Hi, we have a new one for you. City buildings departments are tired of hiring lifts and scaffolding to wash schools, clinics and town halls. They want a quadcopter drone that washes facades with high-pressure water. Pump, water and detergent stay on the truck. The craft carries the top end of the hose, which weighs 10 kg when full, and takes it on the 3/8 inch quick coupling that the crews already use. The truck supplies 200 bar at 15 litres a minute, so expect about 50 N of recoil. With the nozzle 1.5 m from the wall, one pass should cover a strip at least 0.5 m wide. The crew should be able to set the jet on the ground anywhere from 40 degrees down to 10 degrees up.

It has to stay up for 15 minutes with the full hose, and the crew must get it ready for the next flight in the street without tools. Packed, it goes through a 900 mm door, stands no taller than 1.1 m, and two people lift it, so 35 kg at most ready to fly, without the hose. It works in its own spray and detergent all day. A landing at 1.5 m/s mustn't bend anything. On the ground, one action from outside must cut all power.

These people buy by tender: the cheapest bid that meets every line wins, and each line needs a plain answer from us. They also want to mend it in their own depot with hand tools. Plan on 200 a year and a build cost under 12,000 euros each. Materials, processes and suppliers are up to you.

---

## What the hose and the jet ask for

I budget 33.5 kg ready to fly: 23.5 of pieces, 9 of packs and about 1 of leads. With the hose, the craft lifts (33.5 + 10) × 9.81 = 427 N, or 107 N a rotor. I estimate 75 A in hover at 36.1 kg; power goes with weight to the 1.5, so 43.5 kg takes 75 × (43.5 / 36.1)^1.5 = 99 A. The jet leaves at 200 m/s, and 0.25 kg/s × 200 = 50 N, so the craft leans atan(50 / 427) = 7 degrees to hold its place. For strength I take one rotor at its full 360 N.

## Through the door, off the wall

| Question | Option | Result |
|---|---|---|
| Packing the arms | Fold up | An arm reaches about 700 mm past its hinge and would stand 1.5 m high; the limit is 1.1 m |
| | Fold sideways | Two arms on one side would collide, so all four turn the same way round; each ends 488 mm past the centre, 976 mm across both ways; the door is 900 mm |
| | **Fold down** | 766 mm over the feet, 939 mm high |
| Nozzle | Level with the propeller tips | 1.05 m more of the 8 mm lance tube: it sags about 25 mm with its nozzle and sticks out 0.87 m past the feet |
| | **Short lance** | Stays inside the skids' length |
| Energy | Cable from the truck | 99 A at 51.8 V in two 16 mm² cores weighs 0.29 kg/m in copper alone; 35 m doubles the hose load. A higher voltage needs a 5 kW converter aboard |
| | **Batteries** | 9 kg, 30 Ah, still less than the cable; with 22 Ah the craft would weigh 31 kg, draw 91 A and be empty after 22 × 60 / 91 = 14.5 minutes |
| Arm tube | Carbon, same size | Saves 0.7 kg a craft, which the 35 kg limit needs only if the craft weighs more than I expect, and costs more |
| | **Aluminium** | Takes clamps and rivets directly |

Folding down sets the leg height. The hinge pin lies 764 mm above the floor and the lamp at the arm's end reaches 708 mm from it, which leaves 56 mm. Rotor axes stand 948 mm from the centre, with propellers about 1.09 m across.

## What each motion needs and gets

| Motion | Needs | Has |
|---|---|---|
| Rotor | 16 × 107 / 360 = 4.8 N m in hover | 6.7 N m rated, 16 N m peak, direct drive, two 6002 bearings |
| Blade pivot | Holds an estimated 5.1 kN at 3,500 rpm | 8 mm screw held at both ends: 5,100 / (2 × 50) = 51 MPa |
| Arm fold | 360 N × 637 mm = 229 N m | Stop faces, and an 8 mm pin about 59 mm lower: 3.9 kN, 39 MPa in double shear |
| Lance tilt | 50 N × 19 mm = 0.95 N m | M4 clamp with a 20 mm knurled knob: 0.5 N m from the fingers gives 0.5 / (0.2 × 0.004) = 625 N, and 625 × 0.2 × 19 mm = 2.4 N m; a screw with a hex key would hold 9.5 N m, but the crew sets the jet without tools |

All four motors can't peak together. The flight controller holds the packs to 300 A, and thrust goes with power to the two-thirds: (300 / 99)^(2/3) = 2.1 times the working weight.

## An arm that folds but flies stiff

Thrust presses the arm's end face against its root block, so the latch carries no flight load. On the ground a hook lever holds the arm up, and a knurled screw locks the lever and takes out play. Bronze plates squeezed by disc springs brake a dropped arm.

The 50 × 1.5 mm tube bends most where it leaves its sleeve: 360 × 552 / 2,690 = 74 MPa.

Each root block sits between two 2.28 mm plates. The arm puts 360 × 709.5 / 66.3 = 3.9 kN of shear into each plate. Two 5 mm dowels take it at about 100 MPa. One stands in a reamed hole and the other in a slot across the arm, so a small pitch error doesn't stop assembly.

## Water where it belongs

Water enters the lance through its hollow pivot, so the short hose from the valve stays still when the jet is tilted. At the lance's M8 thread root, 200 bar gives about 41 MPa of hoop stress. A 25 degree fan tip covers 2 × 1.5 × tan 12.5 = 0.67 m.

The centre box has sealed walls, a grommet round every lead that enters from outside, and a membrane vent. The motors are open, so they cool and drain, and their controllers sit in gasketed boxes on the arms.

## Leads, packs and one plug to pull

Two packs in series lie under the canopy. Four thumb screws, two hook-and-loop straps and keyed plugs free them. The positive line passes through a loop plug on the cage's side. Plus and minus run side by side over the distribution board, because a wide loop would disturb the compass. Arm leads run inside the tubes with 60 mm of slack; folding draws 47.

Stators, magnet rings, bearings, controllers, batteries, radio, radar, camera, valve and standard fasteners are bought.

## Pieces at 200 craft a year

| Pieces | Material | Process and what it asks |
|---|---|---|
| Centre plates | 7075 | Laser; dowel slots routed, dowel holes reamed |
| Arm sleeve, pod mount | 6061 | Extruded, then milled; one section along the arm |
| Root block, controller tray and lid | 6061 | Milled; rounded inside corners |
| Latch lever, propeller hub | 7075 | Milled |
| Legs, skids | 7075 tube, 20 × 1.2 | Sawn, drilled; straight |
| Arm tubes, braces | 6061 tube | Cut, drilled; straight |
| Brackets | 5052 | Laser, bent; generous radii |
| Canopy | ASA, 1.8 mm | Vacuum-formed; 3 degrees of draft |
| Blades | PPS-GF40 | Moulded over a steel bush; shank cored from below |
| Motor shaft | 420 stainless | Turned, hardened, ground |
| Lance, spindle | 316 stainless | Turned |
| Gaskets | EPDM, foam | Laser-cut; mitred from profile |

A vacuum form costs far less than an injection mould for a canopy 446 mm across, and 200 a year doesn't repay the difference.

## Building and mending

The bottom plate takes leg sockets, root blocks and distribution board, then legs and cage. Walls and top plate close the box. Braces, lance shelf and skids follow. Arms are built on the bench, pinned in and plugged in through the hatch; propellers, packs and canopy come last. In the depot an arm comes off with its hinge screw and plugs.

## Answers for the tender

| Target | Verdict |
|---|---|
| 10 kg hose, 3/8 inch coupling | Met: 2.1 times the working weight by calculation; the valve has the 3/8 inch plug, and an M6 eye rated for 75 kg takes the hose's weight |
| 200 bar, 15 l/min, 50 N | To be tested, for pressure and for losses in the 4 mm bores |
| Strip 0.5 m wide at 1.5 m | Met: 0.67 m |
| Jet 40 down to 10 up | Met as set on the ground: 45 down to 15 up, by hand; in flight the 7 degree lean lowers the jet, so 15 up becomes about 8; if the buyer wants 10 up in flight, the slot must reach 17 |
| 15 minutes | At risk, to be tested: 30 × 60 / 99 = 18.2 minutes to empty, so little reserve |
| Next flight without tools | Met: packs, arms, plugs and jet angle are all worked by hand |
| 900 mm door, 1.1 m high | Met: 766 and 939 mm |
| 35 kg | At risk, to be weighed: 33.5 kg budgeted, which leaves 1.5 kg for bumpers and dampers |
| Spray and detergent | Missed by the fold brake, which works only dry; the rest to be tested |
| Landing at 1.5 m/s | To be tested; estimate 1.8 m/s at 26.1 kg, so 1.8 × √(26.1 / 33.5) = 1.6 m/s |
| One action cuts power | Met: loop plug |
| Depot repair | Met for arms, blades and legs; a bent arm tube means drilling out six rivets, and a worn bearing means a new motor |
| 12,000 euros | Not costed; served by aluminium tubes, the formed canopy and four like arms; to be priced before we bid |

Weak spots, each open until its change, test or answer is in:
- In hover, 15 minutes takes 25 of the packs' 30 Ah. If bumpers and dampers bring the craft to 35 kg, it draws 104 A, and 15 minutes takes 26 Ah. Before release the hover current must be measured and the packs sized from it, within the 35 kg.
- With the nozzle 1.5 m from the wall, the propeller tips are only about 0.41 m from it, as the craft leans toward it. A gust could strike a blade, so the front arms need bumpers that come off by hand for folding; their reach and weight must be worked out.
- Blade flutter is estimated at 4,000 rpm, not far above the 3,500 rpm limit, and needs a spin test before the first flight; the controllers hold the rotors to 3,000 rpm, still 264 N each, until it clears more.
- The arms have no fuses, since a blown one would drop the craft. Any dead rotor does, so the street below must be fenced off; we have yet to ask the buyer whether the crews can do that at every site.
- The fold brake works only dry, so arms are lowered by hand. It gets packed wet, and suds grease any lining in so small a hinge, so each arm also needs a sealed damper, sized by a drop test.
- The compass is calibrated under load before delivery, with the craft strapped down.
- The truck's pump needs an unloader for when the valve shuts; trucks that have none must get one in the box, and it isn't among the pieces yet.

## Too near the wall, too wet to brake

Two needs are missed: nothing keeps a blade off the wall in a gust, and nothing brakes a wet arm. The model that follows has neither bumpers nor dampers. Both, the spin test and the measurement of the hover current hold up its release.

design.py (build123d, millimetres) builds the pieces and their assembly, and ends with product, the parts list, where each made piece names the folder of its shop programs. Its other words: bodies: what moves as one, the first standing still; joins: how the copies of a body hold; joints: a tree, each at 0 in the pose drawn; holds_by: the pair that keeps a setting, or hand, or load; stops: copies that meet at the end of a range; springs: their two ends; cables: drawn only; order: each copy with the way it comes from, and how far; show: about six seconds of the product at work; carries: the load of its use; yearly: how many are made in a year; spec: the ratings, loads, sizes and flows of such a product; drives: what moves each axis; tools: tool points with their payload; balances: it walks, flies, swims or balances; tolerances: datums, sizes and fits that matter, by piece. Part 1 of 5:

FILE: design.py
"""Facade-washing quadcopter with folding arms. The nose, where radar and lance point, is at -x."""
import math
from bisect import bisect
from collections import namedtuple
from functools import cache
from itertools import pairwise

from build123d import *


# ---------------------------------------------------------------- main sizes
ARM_Z = 797  # arm axis above the floor
ROTOR_R = 948  # centre to rotor axis
FOLD_R = 322  # centre to the stop faces of the fold
ARM_ANGLES = (45, 135, 225, 315)
HUB_ANGLES = (-24, 42, -42, 43)  # where each propeller stands, from +x
CLOCKWISE = (0, 2)
SHEET, THIN = 2.28, 1.52
BRACKET_T, BEND_R = 3.42, 4.5
FIT = 0.05  # play of a tube in its socket; the tubes are bought ground to h9
LEAD_IN = 0.5
PIPE_D = 9.73  # G 1/8, ISO 228
PITCH = {2.5: 0.45, 3: 0.5, 4: 0.7, 5: 0.8, 6: 1, 8: 1, PIPE_D: 0.907, 10: 1, 12: 1.5}  # from M8 up, the fine water threads
CLEAR = {2.5: 2.9, 3: 3.4, 4: 4.5, 6: 6.6}
RIVET_D, RIVET_HOLE, RIVET_HEAD, RIVET_RIM, RIVET_CROWN, RIVET_BULB, MANDREL_D = 4, 4.1, 8.4, 0.6, 1.7, 5.8, 2.4

# ---------------------------------------------------------------- canopy
CANOPY_LOW, CANOPY_TOP = 757, 939
CANOPY_SIDE, CANOPY_CORNER = 223, 277  # centre to a side and to a cut corner, at the rim
CANOPY_EAVE, CANOPY_BROW = 900, 869  # where a side and a corner meet the roof
CANOPY_RIDGE = 188  # half diagonal of the flat top
CANOPY_DRAFT = 3
CANOPY_WALL, CANOPY_R = 1.8, 5
CANOPY_SCREW_Z = 794
THUMB_D, THUMB_H, THUMB_L, INSERT_D, INSERT_L = 9, 5, 12, 6, 8  # knurled screws in steel inserts, so that the packs are changed without tools
NOTCH_W, NOTCH_TOP = 64, ARM_Z + 34

# ---------------------------------------------------------------- centre box
BOX_H = 64
FLOOR_Z, ROOF_Z = ARM_Z - BOX_H / 2, ARM_Z + BOX_H / 2  # inner faces of the two plates
BELLY_Z, DECK_Z = FLOOR_Z - SHEET, ROOF_Z + SHEET  # their outer faces
PLATE_SIDE, PLATE_CORNER = 214, 268
WALL_Y, WALL_T, WALL_PLAY = 200, 1.21, 0.1  # the walls run from root block to root block and are bedded in sealant
TAB_X, TAB_L, TAB_PLAY = 90, 30, 0.25
POST_T, POST_Y = 9.53, 207.5
STANDOFF_D, STANDOFF_AT = 7, 122
HATCH = 160  # access opening in the top plate
GASKET_W, GASKET_H, GASKET_LAP = 4.8, 3, 2  # the canopy squeezes it to 3.3 all round
GROMMET_HOLE, GROMMET_BORE, GROMMET_RIM, GROMMET_LIP = 25, 19, 3, 2
GROMMETS, GNSS_GROMMET = [(150, -30), (-150, 52)], (-158, -52)
MAIN_D, ARM_LEAD_D, SIGNAL_D, THIN_LEAD_D = 8, 6, 4, 3  # 6 AWG, 8 AWG, and the small cables
POWER_LEADS = [(4.6, -3, MAIN_D), (-4.6, -3, MAIN_D), (0, 6, SIGNAL_D)]  # x, y and size of each hole in a split grommet
SENSOR_LEADS = [(4, -3, SIGNAL_D), (-4, -3, THIN_LEAD_D), (0, 5, THIN_LEAD_D)]
ARM_LEADS = [(3, 3.5, ARM_LEAD_D), (3, -3.5, ARM_LEAD_D), (-5, 0, SIGNAL_D)]
BREATHER_AT, BREATHER_HOLE = (170, 20), 12  # a membrane vents the closed box and the packs

# ---------------------------------------------------------------- fold; x from the stop faces
BLOCK_W, BLOCK_BACK, BLOCK_FRONT = 60, -114, -38
BLOCK_WINDOW = (-42, 48, 8)  # front, height, corner radius
BULKHEAD = (-73.5, -68.5)  # it shuts the centre box where the walls meet the block
BLOCK_SKYLIGHT = (-108, -80, 28, 8)  # from, to, width, corner radius
BLOCK_HOLLOW = (-60, 6)  # front end and depth of the pocket under each plate
BLOCK_SCREWS = [(x, y) for x in (-104, -63) for y in (-21, 21)]
BLOCK_DOWELS, DOWEL_D, DOWEL_L = [(-83.5, y) for y in (-21, 21)], 5, 10  # two in each plate set the arm and take its 4 kN of shear
DOWEL_HOLE, DOWEL_SLOT = DOWEL_D + 0.02, (DOWEL_D + 1, DOWEL_D + 0.06)  # one of each pair stands in a reamed hole, the other in a slot across the arm
BLOCK_BORE, BLOCK_BORE_L = 46, 50  # cable way
SLEEVE_D, SLEEVE_L, SLEEVE_BORE, SLEEVE_STOP = 55, 74, 46, 4
HINGE_X, HINGE_Z, HINGE_D, EYE_R = -11, -33, 8, 7.5  # the pin bears 3.9 kN at peak thrust
HEEL_L = 13  # the heel's lever about the pin
EYE_LOW = HINGE_Z - HEEL_L
FORK_W, FORK_R, TONGUE_W, FORK_PLAY = 38, 9, 21, 0.2
FORK_LOW = HINGE_Z - FORK_R
HINGE_L, HINGE_BORE = 40, HINGE_D + 0.02
# Four nested disc springs squeeze the tongue between two bronze plates with 3.9 kN, through a sleeve in the far ear. The 17 N m of drag
# stop a dropped arm short of its heel, and hold a folded one to 60 degrees of tilt
BRAKE_T, BRAKE_BACK, BRAKE_SLEEVE_D, BRAKE_SLEEVE_L = 1.52, 10.5, 12, 6.5
DISC_T, DISC_H, DISCS = 0.9, 1, 4  # DIN 2093 A 16, 1.25 high when free
HEEL = EYE_R + 0.3  # the tongue's heel meets the floor of the fork at the end of the fold
FORK_BACK = -28.5
BUSH_D, BUSH_L, BUSH_SUNK = 10, 10, 0.3
FOLD_RANGE = (0, 90)
RIB_W, RIB_TOP, KEEL_Z, KEEL_R = 12, 39, -31, 5  # the keel's fillets lead the pin's pull into the sleeve's wall
RIB_LOW = 28
CATCH, REST, LATCH = (-8, 32), (9, 32), (70, 33.5)  # the three pins of the latch
PIN_D, PIN_L, PIN_GRIP = 4, 20, 0.03
HOOK_R, HOOK_GAP, HOOK_RAKE = 3.4, 0.35, 6  # the hook is undercut, so that the arm's weight pulls it shut
# A knurled screw's cone enters a seat that lies nearer the centre: it draws the stop faces together with 500 N, and locks the lever
LOCK, LOCK_OFFSET, LOCK_CONE = (-16.5, 35), 0.3, 30
LOCK_TURNS, LOCK_OUT_TURNS = 3, 9  # until the lever is free, and until the screw leaves its thread
LOCK_D, LOCK_TIP_D, LOCK_TIP_Y, LOCK_NECK, KNOB_D, KNOB_L = 5, 1.5, 3.9, (3.9, 1.3), 14, 5
LOCK_PAD, LOCK_PAD_END = 3, -11
LEVER_W, LEVER_TOP, LEVER_WEB, LEVER_NOSE, LEVER_TAIL = 20, 43, 3, -24, 86
LEVER_LOW, LEVER_RANGE = 28.5, 12
SPRING_X, SPRING_D, SPRING_WIRE, SPRING_L, SPRING_FREE, SPRING_COILS = 80, 6, 0.8, 13, 17.5, 7
SEAT_END, SEAT_LOW = 84.5, 26
PINCH, SLIT, SLIT_SAW = (65, -32.5), 1.6, 63
SLIT_FROM = (50, -49)  # where the saw stops
SLEEVE_RIVETS = (13, 49)
TUBE_D, TUBE_WALL, TUBE_LEAD = 50, 1.5, 0.7

# ---------------------------------------------------------------- pod; x and z from where rotor axis and arm axis cross
MOUNT_D, MOUNT_BACK, MOUNT_FRONT = 57, -54, 51
DECK_W, DECK_LOW, DECK_TOP = 50, 24, 48
DUCT_W, DUCT_LOW, DUCT_TOP = 44, 29, 44
EAR_X, EAR_Y, EAR_R, EAR_T = 20, 32.5, 6, 10
LUG_W, LUG_LOW, LUG_END, LUG_SLIT = 18, -40, 24, 2
LUG_SCREWS, LUG_SCREW_Z = (-44, -15, 14), -34
MOUNT_WINDOWS, WINDOW_H, WINDOW_R = ((-39, -16), (-2, 21)), 36, 3.5
POD_RIVET_X, TUBE_END = -9, 30
PILOT_D, PILOT_H = 46, 1
CAP_T, CAP_LOW, CAP_DEPTH = 2, 27.3, 5
BASE_D, BASE_RIM, BASE_STEP_D, BASE_STEP = 112, 53, 84, 55.5
BASE_RECESS, BASE_LIP, BASE_TOP, BOSS_D = 53, 27, 86.5, 42
VENT_D, VENT_R, VENTS = 12, 45, 8
INLETS, INLET_W, INLET_H = 16, 14.3, 3  # air slots round the base's rim
DRUM_WALL, DRUM_FLOOR = 2.5, 62
STATOR_D, STATOR_BORE, STATOR_Z, STATOR_H, SLOTS, POLES = 111, 62, 60, 18, 36, 40
YOKE_D, TOOTH_W, COIL_HEAD = 78, 3.6, 3.5
BEARING_BORE, BEARING_D, BEARING_W = 15, 32, 9  # 6002
BEARING_Z = (57.4, 76)
SEAT_D = BEARING_D - 0.02  # N7, so that the outer rings stay tight in the warm aluminium
COVER_T, COVER_PCD, RACE_D = 1.5, 39, 28
COVER_GAP = 0.3  # the flange stands clear of the base, so that the spigot clamps the outer rings; its screws are set to 0.1 N m
BELL_D, BELL_INNER, BELL_EDGE, BELL_CROWN, BELL_TOP = 120, 111, 94, 97, 98.5
RING_LOW, RING_TOP, RING_BORE, SPIGOT_H = 54, 83, 116.4, 3
BELL_WEB, BELL_BOSS_D, BELL_BOSS_Z, BELL_NOSE_D, BELL_LEAD = 92, 44, 88, 21, 0.7
TRIM_D, TRIM_Z = 86, 93.3  # the rotor is balanced with putty in this groove
BELL_VENTS, BELL_VENT_W, BELL_VENT_R, BELL_VENT_TOP = 18, 14.3, 3, 91
AIR_GAP, MAGNET_W = 0.5, 7.4
WAVE_D, WAVE_BORE, WAVE_T, WAVE_H = 22, 15.2, 0.25, 0.9
NOSE_Z = BEARING_Z[1] + BEARING_W + WAVE_H
SHAFT_LOW, SHAFT_HEAD_D, SHAFT_HEAD_H, SHAFT_GRIP, SHAFT_ROOT = 54.5, 20, 2.5, 0.04, 0.6
SHAFT_PLAY = 0.02  # the shaft slides through both bearings, so that no press force crosses the balls and the wave washer loads them
CLIP_T, GROOVE_D, GROOVE_W = 1, 14.3, 1.1  # DIN 471, 15 x 1
HUB_W, HUB_T, HUB_BOSS, HUB_BOLT, HUB_PLATE_T = 36, 12.5, 34, 11, 4.76
HUB_SLOT, HUB_SLOT_H = 14.5, 7  # the window through the boss
HUB_LOUVRES, LOUVRE_L, LOUVRE_W, LOUVRE_SLANT = (19.5, 28), 20, 4, 75  # slanted slots in the plate
JAW_POCKET, JAW_BOSS, JAW_DECK = 31, 14, 5  # each jaw is hollow from below
PIVOT_R, PIVOT_D, PIVOT_L, PIVOT_PLAY, HUB_BORE, HUB_RECESS = 39, 8, 20, 0.02, 18, 3
ROOT_T, EYE_D = 11, 12  # a steel bush is moulded into the blade's eye
SHIM_D, SHIM_BORE, SHIM_T = 34, 16.5, 0.5  # the jaws hold the root on its whole face, with 0.1 of play
DRAG_D, DRAG_BORE, DRAG_T, DRAG_H = 16, 8.2, 0.4, 0.6  # a DIN 2093 disc spring, 0.9 high when free, presses with 140 N and gives a blade 0.4 N m of drag
HUB_GAP = DRAG_H + ROOT_T + SHIM_T
BLADE_Z = BELL_TOP + HUB_T + DRAG_H + ROOT_T / 2
HUB_TOP = BELL_TOP + HUB_T + HUB_GAP + HUB_PLATE_T
BLADE_RANGE = 98
# At 3,500 rpm a pair lifts 360 N; each blade pulls 5.1 kN, its shank bears 110 of the material's 180 MPa, and it is free of flutter to 4,000 rpm.
# Span from the pivot; y of the leading and trailing edge; their z; thickness; camber; land at the edges
BLADE_ROWS = [(6, 16, -16, 0, 0, 10.8, 0, 9), (22, 17, -21, 0, 0, 10.8, 0, 6.5), (50, 22, -33, 3, -8, 8, 1.4, 2), (85, 26, -45, 6, -17, 6, 3, 1),
              (115, 28, -50, 7, -20, 5.8, 3.4, 0.9), (160, 28, -47, 7, -14, 5.6, 3.6, 0.9), (230, 26, -37, 5, -8, 5.2, 3.2, 0.9), (310, 23, -29, 1, -7, 4.3, 2.6, 0.9),
              (390, 17, -24, -4, -9.5, 3.3, 2, 0.9), (450, 9, -21, -9, -12.5, 2.6, 1.4, 0.9), (490, -1, -20, -14, -16, 2, 0.7, 0.9), (507, -11, -20, -17, -18, 1.6, 0.1, 0.9)]
AEROFOIL = ((0, 0), (0.04, 0.48), (0.13, 0.82), (0.3, 1), (0.5, 0.88), (0.75, 0.52), (1, 0))  # thickness and camber along the chord
BLADE_DRAFT = 5
ROOT_RIM, ROOT_WEB = 3.5, 4
CORE_STARTS, CORE_LEAD, CORE_PITCH, CORE_FAN = (15.5, 19, 20, 18.5, 14), 12.5, 6.4, 2  # the slots start with round ends at the root ring, and fan out inside the edges
SHANK_CORES = [(x, CORE_LEAD - CORE_PITCH * i, -CORE_FAN * i) for i, x in enumerate(CORE_STARTS)]
CORE_W, CORE_SKIN, CORE_RUN = 3, 4, 6

# ---------------------------------------------------------------- speed controller and lamp
ESC_BACK, ESC_FRONT, ESC_W = -203, MOUNT_BACK - 0.5, 50
ESC_LOW, ESC_SEAM, ESC_TOP = TUBE_D / 2, 42, 66
ESC_STEPS = ((-95, 60), (-86, DECK_TOP))  # the lid steps down toward the motor
ESC_ROOM = (-191, -77, 40, 6)  # from, to, width, corner radius
ESC_FLOOR, ESC_CEILING, ESC_BEVEL, LID_ROOM, ESC_WALL = 27, 56, 5, 45, 2.5
LID_VAULT = (-137, -98, 38, 63.5)  # from, to, width, ceiling
SEAM_T, SEAM_GAP = 1, 0.8  # the flat gaskets, free and squeezed
LID_Z = ESC_SEAM + SEAM_GAP
HOOD_FROM, HOOD_TO, HOOD_SEAT, HOOD_ROOF = -85.5, -62, 53, 1.5  # the cover over the phase terminals
HOOD_Z, HOOD_TOP = DECK_TOP + SEAM_GAP, ESC_STEPS[0][1]
PHASE_X, PHASE_Z, PHASE_YS, PHASE_D = -79, 34, (-9.5, 0, 9.5), 3.5
PHASE_BUNG_X, PHASE_BUNG_T = -61, 4
FIN_ROOT, FIN_GAP = 58, 3.2
FIN_CUTS = [-190 + 8 * i for i in range(7)]
FIN_LANES = (-12, -4, 4, 12)
LID_SCREW_X, LID_SCREW_Y, LID_SEAT, LID_NOTCH = (-197.5, -71), 21, 49, 7
LID_SCREWS = [(x, s * LID_SCREW_Y) for x in LID_SCREW_X for s in (-1, 1)]
PRONG_L, PRONG_W, PRONG_SCREW_X, SIDE_SCREW_Z, LEAD_WAY = 12, 7, -48, 36, 29
STRAP_SCREWS, STRAP_FROM, STRAP_TO, STRAP_TOP, STRAP_EAR = (-172, -120), -181, -111, 33, 5
STRAP_WINDOW = (-164, -128, 11, 10)  # from, to, top, corner radius
PORT_X, PORT_D, PORT_SLEEVE_D, PORT_L, PORT_FLANGE = -146, 20, 20.5, 8, (26, 2)  # the port passes the leads' plugs; the sleeve is slit to each hole and goes on after them
PORT_LEADS = [(-2.5, 3.5, ARM_LEAD_D), (-2.5, -3.5, ARM_LEAD_D), (4.7, -2.6, SIGNAL_D), (5, 3, 2.5)]
LEAD_SLEEVE_D, LEAD_SLEEVE_BORE, LEAD_SLEEVE_L = 12.5, 9, 11
LAMP_SCREW_X, HOLDER_FLANGE, HOLDER_FACE, HOLDER_BORE, HOLDER_WEB = 42, 6, 54, 36, 9
LAMP_PORT, BUNG_D, BUNG_BORE, BUNG_L = 10, 11, 2.5, 6  # the bung seals the lamp's lead
SEAL_X, SEAL_BORE, SEAL_CORD = 49, 43, 1.5
LENS_WALL, LENS_RIM_D, LENS_RIM, LENS_SHOULDER, LENS_FRONT, LENS_FACE_D = 2, 54, 2.5, 64, 71, 38
LENS_TAB_W, LENS_TAB_LOW, LENS_FIN = 22, 40, 10
LENS_RIBS, LENS_RIB_W, LENS_RIB_H = 24, 2, 0.7
LAMP_BOARD_D, LAMP_BOLT, BOARD_T = 42, 11, 1.6

# ---------------------------------------------------------------- landing gear; leg frame: z up the leg, y inboard
SKID_Y, SKID_L, FOOT_D, FOOT_L, FOOT_BORE = 360, 684, 46, 100, 19
FOOT_END = 345
SKID_Z = FOOT_D / 2
LEG_X, LEG_D, LEG_WALL, SPLAY = 75, 20, 1.2, 20
LEG_TOP = (BELLY_Z - SKID_Z) / math.cos(math.radians(SPLAY))
LEG_FROM, LEG_L = 12.5, 762
TEE_W, TEE_L, TEE_NECK_D, TEE_H, TEE_BOLT, TEE_BLEND = 24, 32, 23.5, 55, 43, 3
SOCKET_D, SOCKET_L, SOCKET_BASE, SOCKET_BOLT, SOCKET_SLIT = 24, 50, (46, 30, 14), 41, (3.2, 18)
SOCKET_SCREWS = [(x, y) for x in (-18, 18) for y in (-9, 7)]
BRACE_Z, BRACE_D, BRACE_WALL, BRACE_SEAT, BRACE_BOLT = 380, 16, 1.2, 16, 28
BRACE_AT = (BRACE_Z - SKID_Z) / math.cos(math.radians(SPLAY))
BRACE_Y = SKID_Y - (BRACE_Z - SKID_Z) * math.tan(math.radians(SPLAY))
KNEE_W, KNEE_FACE, KNEE_BACK, KNEE_TOP, KNEE_NOSE, KNEE_HALF = 19.05, 4.5, 20, 58, 36, 10.5
KNEE_SCREWS = (35, 50)
CRUSH_D, CRUSH_BORE, CRUSH_L = 6, 4.2, 18.7  # a sleeve carries each lug screw's pull across the hollow leg
CRUSH_END = math.sqrt((LEG_D / 2 - LEG_WALL) ** 2 - (CRUSH_D / 2) ** 2) + 0.03

# ---------------------------------------------------------------- shelf and lance
CLAMP_Y, CLAMP_L, CLAMP_W, CLAMP_UP, CLAMP_DOWN, CLAMP_BOLT, CLAMP_SLIT, CLAMP_PLAY = 30, 18, 36, 16, 16, 13, 2, 0.03
SHELF_L, SHELF_W, SHELF_CUT = 220, 120, 18
SHELF_Z = BRACE_Z + CLAMP_UP
SHELF_TOP = SHELF_Z + SHEET
TOWER_FRONT, TOWER_L, TOWER_W, TOWER_WALL, TOWER_TOP, TOWER_GAP = -42, 50, 30, 2.5, 533, 478
CHANNEL_W, TOWER_FOOT_W, HEAD_PLAY = 25.1, 25, 0.2  # the channel's inner faces are milled; the clamp screw draws the head to the near one
TOWER_FOOT_H, TOWER_SIDE_SCREWS, TOWER_SCREW_X = 14, (-25, -9), -34
ANCHOR_X = 0  # the ground hose hangs from an eye under the middle of the craft
TILT_X, TILT_Z, LANCE_Z, TILT_RANGE = -22, 493, 512, (-45, 15)
HEAD_FRONT, HEAD_BACK, HEAD_LOW, HEAD_TOP = -41, -12, 483, 522
TILT_KNOB = (20, 8, 8)  # head, its height, and thread of the knurled screw that clamps the lance by hand
# The water enters through the hollow pivot, so the hose stands still as the lance tilts
SPINDLE_D, SPINDLE_PLAY, SPINDLE_JOURNAL, SPINDLE_COLLAR, SPINDLE_L, SPINDLE_FLATS = 12, 0.04, 28, 4, 43, 14
RISER_AT, RING_BORE_D, RING_CORD, RING_ROOT, RING_W, RING_APART = (-4.5, 3), 9, 1.5, 9.6, 2, 5.5
RELIEF_D, RELIEF_Y, RELIEF_SLOPE = 14.8, 5.5, 14  # the riser opens into a sloping recess, so that its edge can't cut the inner seal on its way in
WATER_GROOVE, SPINDLE_NECK = (10, 4.15), (9.8, 2.5)  # root and width
UNION_D, UNION_CONE, UNION_THREAD, UNION_L = 12, 8, 9, 24  # M12 x 1.5 with a 60 degree cone, DIN 7631
HOSE_D, HOSE_DROOP = 8, 20
LANCE_D, LANCE_BORE, LANCE_L, LANCE_THREAD = 8, 4, 120, 8
SHANK_D, SHANK_L, SHANK_TAPER, SHANK_THREAD = 10, 15, 4, 10  # the lance's thicker end
NOZZLE_D, NOZZLE_L, JET_D = 19, 19, 1.4  # 15 litres a minute and 50 N of recoil at 200 bar
TIP_THREAD, TIP_FLATS, TIP_H = 6.5, 12, 5
CHEEK_Y, CHEEK_FOOT, CHEEK_SCREWS, HEAD_ROOM = -47, 28, (-2, 42), 9
CHEEK = [(-18, SHELF_TOP), (74, SHELF_TOP), (74, 426, 2), (86, 426, 2), (89, 446, 8), (109, 467, 3), (48, 528, 3), (39, 523, 3), (36, 512, 6), (15, 498, 20), (-18, 498, 3)]
VALVE_AT, VALVE_SIZE = (75, 472), (54, 28, 30)
VALVE_SCREWS = [(x, y) for x in (-20, 20) for y in (-8, 8)]

# ---------------------------------------------------------------- cage and sensors
CAGE_Z, CAGE_FRONT, CAGE_BACK, CAGE_W = 571, -120, 172, 152
CAGE_TOP = CAGE_Z + SHEET
PILLAR_D = 8
PILLARS = [(x, y) for x in (-106, 102) for y in (-71, 71)]
CAGE_SLOT, CAGE_SLOT_X, CAGE_SLOT_Y = (88, 14), (-50, 46), (-50, -30, -10, 10, 30, 50)
VALVE_LEAD_AT, VALVE_LEAD_HOLE, VALVE_LEAD_BORE, VALVE_LEAD_LAND = (-24, 30), 8, 5, 30  # one slot is shorter, for the grommet of the valve's lead
STAY_Z, STAY_L = 714, 6  # a post backs the panel against the isolator's push
STAY_X, STAY_Y = PILLARS[2][0], PILLARS[2][1] - PILLAR_D / 2
PANEL_Y, PANEL_FOOT = STAY_Y - STAY_L - BRACKET_T, 26
PANEL = [(36, CAGE_Z - BRACKET_T), (94, CAGE_Z - BRACKET_T), (94, 577, 1), (178, 577, 2), (178, 582, 2), (171, 585, 2), (171, 605, 2), (178, 612, 4),
         (184, 702, 3), (112, 725, 10), (50, 725, 3), (50, BELLY_Z), (36, BELLY_Z)]
PANEL_WINDOW, PANEL_SLOT = (49, 124, 587, 703), (147, 637, 52, 14)
PANEL_SCREWS, PANEL_SCREW_Y, PANEL_TOP_X = (52, 80), -67, 43
ARMING_AT = (170, 677)
PLUG_L, PLUG_W, PLUG_H, PLUG_DEPTH, PLUG_BOLT, PLUG_GRIP = 38, 18, 12, 10, 24, 0.03  # QS10
SOCKET_DEPTH, SOCKET_NOSE, PLUG_POLE = 16, 4.5, 9
LINK_X, LINK_SIZE = 139, (58, 126, 44)
LINK_SCREWS = [(LINK_X + x, y) for x in (-20, 20) for y in (-50, 50)]
SMA_D, SMA_PITCH, SMA_L, SMA_Z, SMA_YS = 6.35, 0.706, 7, 28, (25, 50)  # 1/4-36 UNS, on the radio's rear face
WHIP_D, WHIP_L, WHIP_LEAN = 9, 55, 45  # one antenna leans down and one sideways
HANGER_X, HANGER_W, HANGER_LOW, HANGER_FOOT, HANGER_BOLT = -151, 30, 680, 30, 8
HANGER_T, HANGER_R = 4.76, 6
RADAR_SIZE, RADOME_T, RADAR_TILT, RADAR_BOLT_X = (24, 76, 78), 7, 6, 22
CAMERA_Z, CAMERA_SIZE = 704, (34, 28, 24)

# ---------------------------------------------------------------- electrics
PDB_SIZE, PDB_T, PDB_LIFT, PDB_PADS, PDB_PITCH, PDB_PIN = 130, 2.4, 6, 50, 16, 5
BULLET_D, BULLET_NOSE, BULLET_DEPTH, BULLET_L, BULLET_GRIP, OUTLET_SIZE = 12, 10, 14, 22, 0.06, (20, 30, 14)
TERMINALS, TERMINAL_W, TERMINAL_H, TERMINAL_PIN, PIN_PLAY = [(0, 49), (0, -49)], 13, 8, 9, 0.2  # plus and minus lie at opposite edges, so no lug can bridge them
MAIN_LUG_TURN, PAIR_X, CROSS_X = 12, 32, 82  # the lugs point inward; the main leads cross once and lie side by side, so that their fields cancel at the compass
AUX_OUTLETS = (12, -6)  # y of the two fused outlets, for the power module and the payload module
MAIN_LUG, PHASE_LUG = (6.4, 12, 2, 24, 7.5, 5.5, 11), (4.3, 8, 1.5, 14, 5.5, 3.8, 7)  # hole, palm, its thickness, reach, tube, its bore and length
PDB_BOLTS = [(round(52 * math.cos(math.radians(22.5 + 90 * k)), 1), round(52 * math.sin(math.radians(22.5 + 90 * k)), 1)) for k in range(4)]
PDB_Z = FLOOR_Z + PDB_LIFT
PDB_TOP = PDB_Z + PDB_T
TRAY_LIFT, TRAY_D, TRAY_NOTCH = 20, 116, 22
TRAY_Z = PDB_TOP + TRAY_LIFT
PAD_SIZE, PILOT_SIZE = (15, 15, 6), (78, 48, 18)
MODULE_Y, MODULE_SIZE, MODULE_BOLT = 150, (66, 42, 18), 26
PAYLOAD_AT, PAYLOAD_SIZE, PAYLOAD_BOLT = (-152, -50), (32, 46, 16), 17
GNSS_X, GNSS_D, GNSS_H, GNSS_MAST = -158, 62, 17, 78  # the mast lifts the antenna to the top of the packs
PACK_SIZE, MAT_T = (220, 90, 96), 2
BELT_X, BELT_W, BELT_T = 82, 25, 1.2
STOP_L, STOP_W, STOP_T, STOP_X, STOP_RIVET = 120, 20, 1.5, PACK_SIZE[0] / 2 + 0.5, 50  # an angle at each end of the packs
PACK_SOCKETS = [(160, -45), (160, 45)]

X, Y, Z = Vector(1, 0, 0), Vector(0, 1, 0), Vector(0, 0, 1)
LOW = (Align.CENTER, Align.CENTER, Align.MIN)


def sin(a):
    return math.sin(math.radians(a))


def cos(a):
    return math.cos(math.radians(a))


def tan(a):
    return math.tan(math.radians(a))


def turned(point, angle):
    x, y = point
    return x * cos(angle) - y * sin(angle), x * sin(angle) + y * cos(angle)


def outline(points):
    """A face through corners (x, y), or (x, y, radius) where the corner is rounded."""
    face = Face(Wire.make_polygon([p[:2] for p in points]))
    for x, y, r in (p for p in points if len(p) == 3):
        face = face.fillet_2d(r, [min(face.vertices(), key=lambda v: math.hypot(v.X - x, v.Y - y))])
    return face if face.normal_at().Z > 0 else -face


def window(x0, x1, y0, y1, r=0):
    return outline([(x, y, r) if r else (x, y) for x, y in ((x0, y0), (x1, y0), (x1, y1), (x0, y1))])


def octagon(side, corner, r=0):
    near = corner * math.sqrt(2) - side
    return outline([(*turned(p, 90 * k), r)[:3 if r else 2] for k in range(4) for p in ((side, near), (near, side))])


def block(x0, x1, y0, y1, z0, z1):
    return Solid.make_box(x1 - x0, y1 - y0, z1 - z0, Plane((x0, y0, z0)))


def rod(at, along, d, length):
    return Solid.make_cylinder(d / 2, length, Plane(at, z_dir=along))


def spun(profile):
    """A turned body about z from (radius, z) corners."""
    return Solid.revolve(Plane.XZ * outline(profile), 360, Axis.Z)


# Holes: where each enters, its direction, drill and depth; a tapped one has its thread and the thread's depth.
Hole = namedtuple("Hole", "at along d depth tap thread through reamed", defaults=(0, 0, True, False))


def plain(at, along, d, depth, through=True):
    return Hole(Vector(at), along, d, depth, through=through)


def reamed(at, along, d, depth):
    return Hole(Vector(at), along, d, depth, reamed=True)


def tapped(at, along, m, thread, through=False):
    core = round(m - PITCH[m] + 0.001, 1 if m > 3 else 2)
    return Hole(Vector(at), along, core, thread if through else thread + 3 * PITCH[m], m, thread, through)


def lead_in(at, along, d, size=LEAD_IN):
    """What the chamfer takes out of a bore's mouth."""
    return Solid.make_cone(d / 2 + size, d / 2 - 0.1, size + 0.1, Plane(at, z_dir=along))


def drilled(holes):
    """What the drills and taps take out."""
    return [rod(h.at, h.along, d, depth) for h in holes for d, depth in ((h.d, h.depth), (h.tap, h.thread)) if d and not (h.tap and h.through and d == h.d)]


def threads(holes):
    return [{"male": False, "d": h.tap, "pitch": PITCH[h.tap], "from": list(h.at), "to": list(h.at + h.along * h.thread)} for h in holes if h.tap]


def male(d, start, end):
    return {"male": True, "d": d, "pitch": PITCH[d], "from": list(start), "to": list(end)}


def facing(at, axis):
    """The place of a fastener whose head points along axis."""
    return Plane(at, z_dir=axis).location


# ---------------------------------------------------------------- frames
ARMS = [Location((0, 0, ARM_Z), (0, 0, a)) for a in ARM_ANGLES]
FOLDS = [arm * Pos(FOLD_R, 0, 0) for arm in ARMS]
PODS = [arm * Pos(ROTOR_R, 0, 0) for arm in ARMS]
ROTORS = [pod * Rot(0, 0, hub - a) for pod, hub, a in zip(PODS, HUB_ANGLES, ARM_ANGLES)]
LAMPS = [pod * Plane((0, 0, 0), x_dir=-Z, z_dir=X).location for pod in PODS]
SIDES = [Rot(0, 0, 90 * k) for k in range(4)]
SKIDS = [Rot(0, 0, a) * Location((0, -SKID_Y, SKID_Z), (-SPLAY, 0, 0)) for a in (0, 180)]
LEGS = [skid * Pos(x, 0, 0) for skid in SKIDS for x in (-LEG_X, LEG_X)]
SOCKETS = [leg * Pos(0, 0, LEG_TOP) for leg in LEGS]
KNEES = [leg * Pos(0, 0, BRACE_AT) for leg in LEGS]
UPRIGHT = Rot(SPLAY, 0, 0)  # turns a leg frame level again
CLAMPS = [Location((s * LEG_X, y, BRACE_Z), (0, 0, 90 - 90 * s)) for s in (-1, 1) for y in (-CLAMP_Y, CLAMP_Y)]
BLADES = [Rot(0, 0, a) * Pos(PIVOT_R, 0, BLADE_Z) for a in (0, 180)]
VALVE = Plane((VALVE_AT[0], CHEEK_Y + BRACKET_T, VALVE_AT[1]), x_dir=(1, 0, -1), z_dir=Y).location
RADAR = Location((HANGER_X, 0, HANGER_LOW), (0, RADAR_TILT, 0))
POWER_SOCKETS = [*(Location((x, y, ROOF_Z), (0, 0, 90)) for x, y in PACK_SOCKETS),
                 Plane((ARMING_AT[0], PANEL_Y + BRACKET_T, ARMING_AT[1]), x_dir=Z, z_dir=-Y).location]


def spot(frame, *point):
    return (frame * Pos(*point)).position


def way(frame, direction):
    return spot(frame, *direction) - frame.position


# ---------------------------------------------------------------- canopy
def canopy_body(inset, low):
    """The canopy's faceted solid, inset from its outer skin, from the height low upward."""
    core, lean = CANOPY_R, tan(CANOPY_DRAFT)
    eave = CANOPY_SIDE - lean * (CANOPY_EAVE - CANOPY_LOW)
    brow = CANOPY_CORNER - lean * (CANOPY_BROW - CANOPY_LOW)
    facets = [(0, (CANOPY_SIDE, CANOPY_LOW), (eave, CANOPY_EAVE)), (0, (eave, CANOPY_EAVE), (CANOPY_RIDGE, CANOPY_TOP)),
              (45, (CANOPY_CORNER, CANOPY_LOW), (brow, CANOPY_BROW)), (45, (brow, CANOPY_BROW), (CANOPY_RIDGE * cos(45) + 2, CANOPY_TOP))]
    with BuildPart() as sharp:
        add(block(-300, 300, -300, 300, low - 20, CANOPY_TOP - core))
        for angle, (r0, z0), (r1, z1) in facets:
            for side in SIDES:
                frame = side * Rot(0, 0, angle)
                split(bisect_by=Plane(spot(frame, r0, 0, z0), z_dir=way(frame, (z1 - z0, 0, r0 - r1))).offset(-core), keep=Keep.BOTTOM)
    with BuildPart() as body:
        add(sharp.part.solid().offset_3d([], core - inset, kind=Kind.ARC))
        split(bisect_by=Plane.XY.offset(low), keep=Keep.TOP)
    return body.part


CANOPY_SEAT = Location((0, CANOPY_SIDE - tan(CANOPY_DRAFT) * (CANOPY_SCREW_Z - CANOPY_LOW), CANOPY_SCREW_Z), (CANOPY_DRAFT - 90, 0, 0))
CANOPY_HOLES = [plain(spot(side * CANOPY_SEAT, 0, 0, 0), way(side * CANOPY_SEAT, -Z), CLEAR[4], CANOPY_WALL) for side in SIDES]


def make_canopy():
    with BuildPart() as canopy:
        add(canopy_body(0, CANOPY_LOW))
        add(canopy_body(CANOPY_WALL, CANOPY_LOW - 5), mode=Mode.SUBTRACT)
        with Locations(*(Rot(0, 0, a) for a in ARM_ANGLES)):
            add(block(CANOPY_CORNER - 20, CANOPY_CORNER + 5, -NOTCH_W / 2, NOTCH_W / 2, CANOPY_LOW - 1, NOTCH_TOP), mode=Mode.SUBTRACT)
        add([rod(h.at - h.along, h.along, h.d, h.depth + 2) for h in CANOPY_HOLES], mode=Mode.SUBTRACT)
    return canopy.part


# ---------------------------------------------------------------- centre box
def flat(points):
    return [(p.X, p.Y) for p in points]


ROOT_BOLTS = flat(spot(fold, x, y, 0) for fold in FOLDS for x, y in BLOCK_SCREWS)
ROOT_DOWELS = [[fold * Location((x, y, -ARM_Z), (0, 0, 90)) for fold in FOLDS] for x, y in BLOCK_DOWELS]
TOP_DOWELS, BOTTOM_DOWELS = ([reamed(spot(place, 0, 0, SHEET), -Z, DOWEL_HOLE, SHEET) for place in side] for side in ROOT_DOWELS)
BOTTOM_SLOTS, TOP_SLOTS = ROOT_DOWELS  # on opposite sides of the arm, so that both dowels of a pair share the shear
POST_BOLTS = flat(spot(side, 0, POST_Y, 0) for side in SIDES)
STANDOFFS = flat(spot(side, STANDOFF_AT, 0, 0) for side in SIDES)
SOCKET_BOLTS = flat(spot(socket * UPRIGHT, x, y, 0) for socket in SOCKETS for x, y in SOCKET_SCREWS)
HANGER_BOLTS = [(HANGER_X - 19, y) for y in (-HANGER_BOLT, HANGER_BOLT)]
MODULE_BOLTS = [*((x, MODULE_Y) for x in (-MODULE_BOLT, MODULE_BOLT)), *((PAYLOAD_AT[0], PAYLOAD_AT[1] + y) for y in (-PAYLOAD_BOLT, PAYLOAD_BOLT))]
STOP_RIVETS = [(x, y) for x in (STANDOFF_AT, -STANDOFF_AT) for y in (-STOP_RIVET, STOP_RIVET)]
WALL_L = 2 * (WALL_Y - WALL_T - (BLOCK_W / 2 + WALL_PLAY) / sin(45))


def plate_sketch():
    """What the two plates share: outline, wall slots, and the holes for root blocks, posts and standoffs."""
    with BuildSketch() as plate:
        add(octagon(PLATE_SIDE, PLATE_CORNER, 6))
        with Locations(*(side * Pos(x, WALL_Y - WALL_T / 2) for side in SIDES for x in (-TAB_X, TAB_X))):
            Rectangle(TAB_L + TAB_PLAY, WALL_T + 2 * TAB_PLAY, mode=Mode.SUBTRACT)
        with Locations(*ROOT_BOLTS, *POST_BOLTS):
            Circle(CLEAR[4] / 2, mode=Mode.SUBTRACT)
        with Locations(*STANDOFFS):
            Circle(CLEAR[3] / 2, mode=Mode.SUBTRACT)
    return plate.sketch


def make_bottom_plate():
    with BuildPart() as plate:
        with BuildSketch():
            add(plate_sketch())
            with Locations(*SOCKET_BOLTS, *PILLARS, *HANGER_BOLTS, (PANEL_TOP_X, PANEL_SCREW_Y)):
                Circle(CLEAR[4] / 2, mode=Mode.SUBTRACT)
            with Locations(*PDB_BOLTS, *MODULE_BOLTS):
                Circle(CLEAR[3] / 2, mode=Mode.SUBTRACT)
            with Locations(*GROMMETS):
                Circle(GROMMET_HOLE / 2, mode=Mode.SUBTRACT)
            with Locations(BREATHER_AT):
                Circle(BREATHER_HOLE / 2, mode=Mode.SUBTRACT)
            with Locations(*BOTTOM_SLOTS):
                SlotOverall(*DOWEL_SLOT, mode=Mode.SUBTRACT)
        extrude(amount=SHEET)
        add(drilled(BOTTOM_DOWELS), mode=Mode.SUBTRACT)
    return plate.part


def socket_cutout():
    with BuildSketch() as cutout:
        RectangleRounded(PLUG_L + 0.6, PLUG_W + 0.6, 2)
        with Locations((-PLUG_BOLT, 0), (PLUG_BOLT, 0)):
            Circle(CLEAR[3] / 2)
    return cutout.sketch


def make_top_plate():
    with BuildPart() as plate:
        with BuildSketch():
            add(plate_sketch())
            add(octagon(HATCH / 2, HATCH / 2 + 8, 8), mode=Mode.SUBTRACT)
            with Locations(*((x, s * (PACK_SIZE[1] + BELT_T / 2)) for x in (-BELT_X, BELT_X) for s in (-1, 1))):
                SlotOverall(BELT_W + 5, 4, mode=Mode.SUBTRACT)
            with Locations(*PACK_SOCKETS):
                add(socket_cutout(), rotation=90, mode=Mode.SUBTRACT)
            with Locations(GNSS_GROMMET):
                Circle(GROMMET_HOLE / 2, mode=Mode.SUBTRACT)
            with Locations(*STOP_RIVETS):
                Circle(RIVET_HOLE / 2, mode=Mode.SUBTRACT)
            with Locations(*TOP_SLOTS):
                SlotOverall(*DOWEL_SLOT, mode=Mode.SUBTRACT)
        extrude(amount=SHEET)
        add(drilled(TOP_DOWELS), mode=Mode.SUBTRACT)
    return plate.part


def make_side_wall():
    with BuildPart() as wall:
        with BuildSketch():
            Rectangle(WALL_L, BOX_H)
            with Locations((-TAB_X, 0), (TAB_X, 0)):
                Rectangle(TAB_L, BOX_H + 2 * SHEET - 0.5)
        extrude(amount=WALL_T)
    return wall.part


POST_FACE = spot(CANOPY_SEAT, 0, 0, -CANOPY_WALL) - Vector(0, POST_Y, FLOOR_Z)
POST_HOLES = [tapped((0, 0, 0), Z, 4, 10), tapped((0, 0, BOX_H), -Z, 4, 10), tapped(POST_FACE, way(CANOPY_SEAT, -Z), INSERT_D, INSERT_L + 1.5)]


def post_side():
    reach = lambda z: POST_FACE.Y + (POST_FACE.Z - z) * tan(CANOPY_DRAFT)  # its face has the canopy's draft
    back = WALL_Y + 0.3 - POST_Y
    return outline([(back, 0), (reach(0), 0), (reach(BOX_H), BOX_H), (back, BOX_H)])


def make_canopy_post():
    with BuildPart() as post:
        with BuildSketch(Plane.YZ):
            add(post_side())
        extrude(amount=POST_T / 2, both=True)
        add(drilled(POST_HOLES), mode=Mode.SUBTRACT)
    return post.part


def gasket_section():
    """A foam profile that is stuck over the top plate's edge."""
    return outline([(0, 0), (0, -SHEET), (GASKET_W, -SHEET), (GASKET_W, GASKET_H), (-GASKET_LAP, GASKET_H), (-GASKET_LAP, 0)])


GASKET_L, CORNER_GASKET_L = (2 * (b / sin(45) - a) for a, b in ((PLATE_SIDE, PLATE_CORNER), (PLATE_CORNER, PLATE_SIDE)))
GASKET_MITRE = 22.5


def mitred_gasket(length):
    with BuildPart() as strip:
        with BuildSketch(Plane.YZ):
            add(gasket_section())
        extrude(amount=length, both=True)
        for s in (1, -1):
            split(bisect_by=Plane((s * length / 2, 0, 0), z_dir=(s * cos(GASKET_MITRE), -sin(GASKET_MITRE), 0)), keep=Keep.BOTTOM)
    return strip.part


def make_gasket():
    return mitred_gasket(GASKET_L)


def make_corner_gasket():
    return mitred_gasket(CORNER_GASKET_L)


# ---------------------------------------------------------------- fold
FLANGE = (BOX_H - BLOCK_WINDOW[1]) / 2
JAW = TONGUE_W / 2 + BRAKE_T  # outer faces of the drag plates
BLOCK_PINS = [reamed((CATCH[0], RIB_W / 2, CATCH[1]), -Y, PIN_D - PIN_GRIP, RIB_W), reamed((HINGE_X, FORK_W / 2, HINGE_Z), -Y, HINGE_BORE, FORK_W),
              reamed((HINGE_X, FORK_W / 2, HINGE_Z), -Y, BRAKE_SLEEVE_D + 0.03, FORK_W / 2 - JAW)]
BLOCK_TAPS = [tapped((x, y, s * BOX_H / 2), -s * Z, 4, FLANGE + 2, True) for s in (1, -1) for x, y in BLOCK_SCREWS]
BLOCK_SEATS = [reamed((x, y, s * BOX_H / 2), -s * Z, DOWEL_D - 0.02, FLANGE + 0.5) for s in (1, -1) for x, y in BLOCK_DOWELS]
BLOCK_PORTS = [plain((0, 0, 0), -X, GROMMET_HOLE, -BULKHEAD[0])]
LOCK_SEAT = Vector(LOCK[0] - LOCK_OFFSET, LOCK_TIP_Y - (LOCK_TIP_D / 2 + LOCK_OFFSET) / tan(LOCK_CONE), LOCK[1])  # the point of its cone


def block_side():
    top, low = BOX_H / 2, -BOX_H / 2
    return outline([(BLOCK_BACK, low), (BLOCK_FRONT + 5, low, 8), (HINGE_X - 3, FORK_LOW, 7), (HINGE_X + 6, FORK_LOW, 6), (0, HINGE_Z - 2), (0, RIB_TOP, 4),
                    (LOCK[0] - 5, RIB_TOP, 3), (LOCK[0] - 12, top, 8), (BLOCK_BACK, top)])


def stub_section():
    with BuildSketch() as stub:
        Circle(SLEEVE_D / 2)
        add(window(-RIB_W / 2, RIB_W / 2, 0, RIB_TOP + 1))
        add(window(-FORK_W / 2, FORK_W / 2, FORK_LOW - 1, 0))
        fillet([v for v in stub.vertices() if abs(v.Y) < SLEEVE_D / 2], 6)
    return stub.sketch


def skylight(front=BLOCK_SKYLIGHT[1]):
    back, _, w, r = BLOCK_SKYLIGHT
    return window(back, front, -w / 2, w / 2, r)


def cheek_room():
    """Where the lever's cheeks lie beside the rib."""
    return Sketch([window(BLOCK_FRONT + 1, 20, y, y + 20, 5) for y in (RIB_W / 2, -RIB_W / 2 - 20)])


def fork_slot():
    return window(FORK_BACK, 20, -JAW, JAW + FORK_PLAY, 5)


def block_windows():
    front, height, r = BLOCK_WINDOW
    return Sketch([window(x0, x1, -height / 2, height / 2, r) for x0, x1 in ((BLOCK_BACK - 20, BULKHEAD[0]), (BULKHEAD[1], front))])

def make_root_block():
    end, depth = BLOCK_HOLLOW
    seat = RIB_W / 2 - LOCK_SEAT.Y
    with BuildPart() as root:
        add(block(BLOCK_BACK, BLOCK_FRONT, -BLOCK_W / 2, BLOCK_W / 2, -RIB_TOP, RIB_TOP))
        with BuildSketch(Plane.YZ):
            add(stub_section())
        extrude(amount=BLOCK_FRONT)
        with BuildSketch(Plane.XZ):
            add(block_side())
            add(block_windows(), mode=Mode.SUBTRACT)
        extrude(amount=BLOCK_W, both=True, mode=Mode.INTERSECT)
        with BuildSketch(Plane.XY.offset(RIB_LOW)):
            add(cheek_room())
        extrude(amount=20, mode=Mode.SUBTRACT)
        with BuildSketch(Plane.XY.offset(HINGE_Z + HEEL)):
            add(fork_slot())
        extrude(amount=-20, mode=Mode.SUBTRACT)
        extrude(skylight(), amount=BOX_H, both=True, mode=Mode.SUBTRACT)
        with BuildSketch(Plane.XY.offset(BOX_H / 2 - depth), Plane.XY.offset(-BOX_H / 2)):
            add(skylight(end))
        extrude(amount=depth, mode=Mode.SUBTRACT)
        add(rod((0, 0, 0), -X, BLOCK_BORE, BLOCK_BORE_L), mode=Mode.SUBTRACT)
        add(Solid.make_cone(0, seat * tan(LOCK_CONE), seat, Plane(LOCK_SEAT, z_dir=Y)), mode=Mode.SUBTRACT)
        add(drilled(BLOCK_PINS + BLOCK_TAPS + BLOCK_SEATS + BLOCK_PORTS), mode=Mode.SUBTRACT)
        add([lead_in((HINGE_X, s * FORK_W / 2, HINGE_Z), -s * Y, h.d) for s, h in zip((-1, 1), BLOCK_PINS[1:])], mode=Mode.SUBTRACT)
    return root.part


def make_drag_plate():
    """Its straight edge lies on the floor of the fork, which keeps it from turning."""
    with BuildPart() as plate:
        with BuildSketch():
            Circle(FORK_R)
            add(window(-BRAKE_BACK, FORK_R, 0, HEEL))
            add(window(-BRAKE_BACK, FORK_R, HEEL - 0.1, FORK_R), mode=Mode.SUBTRACT)
            Circle(HINGE_D / 2 + 0.1, mode=Mode.SUBTRACT)
        extrude(amount=BRAKE_T)
    return plate.part


def make_drag_sleeve():
    return tube(BRAKE_SLEEVE_D, (BRAKE_SLEEVE_D - HINGE_BORE) / 2, BRAKE_SLEEVE_L)


SLEEVE_PINS = [reamed((LATCH[0], RIB_W / 2, LATCH[1]), -Y, PIN_D - PIN_GRIP, RIB_W), reamed((HINGE_X, TONGUE_W / 2, HINGE_Z), -Y, BUSH_D, TONGUE_W)]
SLEEVE_PINCH = [plain((PINCH[0], -TONGUE_W / 2, PINCH[1]), Y, CLEAR[4], TONGUE_W / 2), tapped((PINCH[0], TONGUE_W / 2, PINCH[1]), -Y, 4, (TONGUE_W - SLIT) / 2, True)]
SLEEVE_HOLES = [plain((x, s * SLEEVE_D / 2, 0), -s * Y, RIVET_HOLE, 4) for s in (1, -1) for x in SLEEVE_RIVETS]
SPRING_POCKET = [plain((SPRING_X, 0, RIB_LOW), Z, SPRING_D + 0.6, SPRING_L, False)]


def sleeve_section():
    with BuildSketch() as section:
        Circle(SLEEVE_D / 2)
        add(window(-RIB_W / 2, RIB_W / 2, 0, RIB_TOP + 0.5))
        add(window(-TONGUE_W / 2, TONGUE_W / 2, EYE_LOW - 0.5, 0))
        fillet([v for v in section.vertices() if -SLEEVE_D / 2 < v.Y < -SLEEVE_D / 4], KEEL_R)
        Circle(SLEEVE_BORE / 2, mode=Mode.SUBTRACT)
    return section.sketch


def sleeve_side():
    heel, lug, pad = HINGE_X - HEEL, PINCH[1] - 6, REST[1] - PIN_D / 2
    return outline([(heel, EYE_LOW), (HINGE_X - 2, EYE_LOW, 6), (10, KEEL_Z, 8), (36, KEEL_Z, 8), (PINCH[0] - 6, lug, 10), (SLEEVE_L, lug, 5), (SLEEVE_L, SEAT_LOW), (SEAT_END, SEAT_LOW),
                    (SEAT_END, 31), (LATCH[0] + 2.5, RIB_TOP, 4), (LATCH[0] - 4, RIB_TOP, 4), (LATCH[0] - 11, RIB_LOW, 6), (REST[0] + 12, RIB_LOW, 6), (REST[0] + 6, pad), (0, pad),
                    (0, HINGE_Z + EYE_R), (heel, HINGE_Z + EYE_R, EYE_R)])


def make_sleeve():
    with BuildPart() as sleeve:
        with BuildSketch(Plane.YZ):
            add(sleeve_section())
        extrude(amount=SEAT_END, both=True)
        with BuildSketch(Plane.XZ):
            add(sleeve_side())
        extrude(amount=SLEEVE_D, both=True, mode=Mode.INTERSECT)
        add([block(SLEEVE_L, SEAT_END, y, y + 10, 0, RIB_TOP) for y in (RIB_W / 2, -RIB_W / 2 - 10)], mode=Mode.SUBTRACT)  # the spring's seat is as narrow as the rib
        add([block(-SEAT_END, 0, y, y + 10, EYE_LOW, 0) for y in (TONGUE_W / 2, -TONGUE_W / 2 - 10)], mode=Mode.SUBTRACT)  # the tongue's flanks are flat
        add(rod((SLEEVE_STOP, 0, 0), X, TUBE_D + FIT, SLEEVE_L), mode=Mode.SUBTRACT)
        with BuildSketch(Plane.XZ):
            with Locations((SLIT_FROM[0] + 30, SLIT_FROM[1])):
                SlotCenterToCenter(60, SLIT_SAW)
        extrude(amount=SLIT / 2, both=True, mode=Mode.SUBTRACT)
        add(drilled(SLEEVE_PINS + SLEEVE_PINCH + SLEEVE_HOLES + SPRING_POCKET), mode=Mode.SUBTRACT)
        add([lead_in((HINGE_X, s * TONGUE_W / 2, HINGE_Z), -s * Y, BUSH_D, BUSH_SUNK) for s in (1, -1)], mode=Mode.SUBTRACT)
    return sleeve.part


LEVER_PINS = [reamed((x, LEVER_W / 2, z), -Y, d, LEVER_W) for (x, z), d in ((LATCH, PIN_D + 0.03), (REST, PIN_D - PIN_GRIP))]
LEVER_GROOVE, PAD_Y = RIB_W + 0.4, LEVER_W / 2 + LOCK_PAD
LEVER_TAP = [tapped((LOCK[0], PAD_Y, LOCK[1]), -Y, LOCK_D, PAD_Y - LEVER_GROOVE / 2, True)]


def lever_side():
    roof, web = CATCH[1] + HOOK_R + 0.2, LEVER_TOP - LEVER_WEB
    hook = lambda z: CATCH[0] - PIN_D / 2 - HOOK_GAP - (z - CATCH[1]) * tan(HOOK_RAKE)
    throat = CATCH[0] + PIN_D / 2 + HOOK_R
    return outline([(LEVER_NOSE, LEVER_TOP, 1), (LEVER_NOSE, web - 3), (LOCK[0] - 0.5, LEVER_LOW), (hook(LEVER_LOW), LEVER_LOW), (hook(roof), roof, HOOK_R), (throat, roof, HOOK_R), (throat, LEVER_LOW, 1),
                    (REST[0] + 6, LEVER_LOW, 4), (REST[0] + 13, 35, 6), (LATCH[0] - 13, 35, 6), (LATCH[0] - 5, LEVER_LOW, 4), (LATCH[0] + 4, LEVER_LOW, 4), (LEVER_TAIL, web), (LEVER_TAIL, LEVER_TOP, 1)])


def make_lever():
    with BuildPart() as lever:
        with BuildSketch(Plane.XZ.offset(LEVER_W / 2)):
            add(lever_side())
        extrude(amount=-LEVER_W - LOCK_PAD)
        add(block(LOCK_PAD_END, LEVER_TAIL, LEVER_W / 2, PAD_Y, 0, LEVER_TOP), mode=Mode.SUBTRACT)
        add(block(LEVER_NOSE, LEVER_TAIL, -LEVER_GROOVE / 2, LEVER_GROOVE / 2, 0, LEVER_TOP - LEVER_WEB), mode=Mode.SUBTRACT)
        add(drilled(LEVER_PINS + LEVER_TAP + SPRING_POCKET), mode=Mode.SUBTRACT)
    return lever.part


LOCK_POINT, KNOB_Z = (LOCK_D - LOCK_TIP_D) / 2 / tan(LOCK_CONE), PAD_Y + 1 - LOCK_TIP_Y
LOCK_OUTSIDE = [(LOCK_TIP_D / 2, 0), (LOCK_D / 2, LOCK_POINT), (LOCK_D / 2, KNOB_Z), (KNOB_D / 2 - LEAD_IN, KNOB_Z), (KNOB_D / 2, KNOB_Z + LEAD_IN), (KNOB_D / 2, KNOB_Z + KNOB_L)]


def make_lock_screw():
    root, width = LOCK_NECK
    with BuildPart() as screw:
        with BuildSketch(Plane.XZ):
            add(outline([(0, 0), *LOCK_OUTSIDE, (0, KNOB_Z + KNOB_L)]))
            add(window(root / 2, KNOB_D, KNOB_Z - width, KNOB_Z), mode=Mode.SUBTRACT)
        revolve(axis=Axis.Z)
    return screw.part


def tube(d, wall, length, holes=()):
    with BuildPart() as piece:
        with BuildSketch():
            Circle(d / 2)
            Circle(d / 2 - wall, mode=Mode.SUBTRACT)
        extrude(amount=length)
        if holes:
            add(drilled(holes), mode=Mode.SUBTRACT)
    return piece.part


TUBE_FROM = FOLD_R + SLEEVE_STOP
TUBE_L = ROTOR_R + TUBE_END - TUBE_FROM
TUBE_HOLES = [*(plain((0, s * TUBE_D / 2, at - TUBE_FROM), -s * Y, RIVET_HOLE, 4) for s in (1, -1) for at in (*(FOLD_R + x for x in SLEEVE_RIVETS), ROTOR_R + POD_RIVET_X)),
              plain((-TUBE_D / 2, 0, ROTOR_R + PORT_X - TUBE_FROM), X, PORT_D, 6)]


def make_arm_tube():
    with BuildPart() as arm:
        add(tube(TUBE_D, TUBE_WALL, TUBE_L))
        chamfer(arm.edges().filter_by(GeomType.CIRCLE).group_by(SortBy.RADIUS)[-1], TUBE_LEAD)
        add(drilled(TUBE_HOLES), mode=Mode.SUBTRACT)
    return arm.part


def make_latch_spring():
    return tube(SPRING_D, SPRING_WIRE, SPRING_L)


def make_port_sleeve():
    """Its flange lies on the controller tray's floor, and its barrel runs on through the tube's wall."""
    d, t = PORT_FLANGE
    with BuildPart() as sleeve:
        with BuildSketch(Plane.XZ):
            add(outline([(0, t), (d / 2, t), (d / 2, 0), (PORT_SLEEVE_D / 2, 0), (PORT_SLEEVE_D / 2, 1 - PORT_L), (PORT_SLEEVE_D / 2 - 1, -PORT_L), (0, -PORT_L)]))
        revolve(axis=Axis.Z)
        add([rod((x, y, t), -Z, lead, t + PORT_L) for x, y, lead in PORT_LEADS], mode=Mode.SUBTRACT)
    return sleeve.part


def make_lead_sleeve():
    return tube(LEAD_SLEEVE_D, (LEAD_SLEEVE_D - LEAD_SLEEVE_BORE) / 2, LEAD_SLEEVE_L)
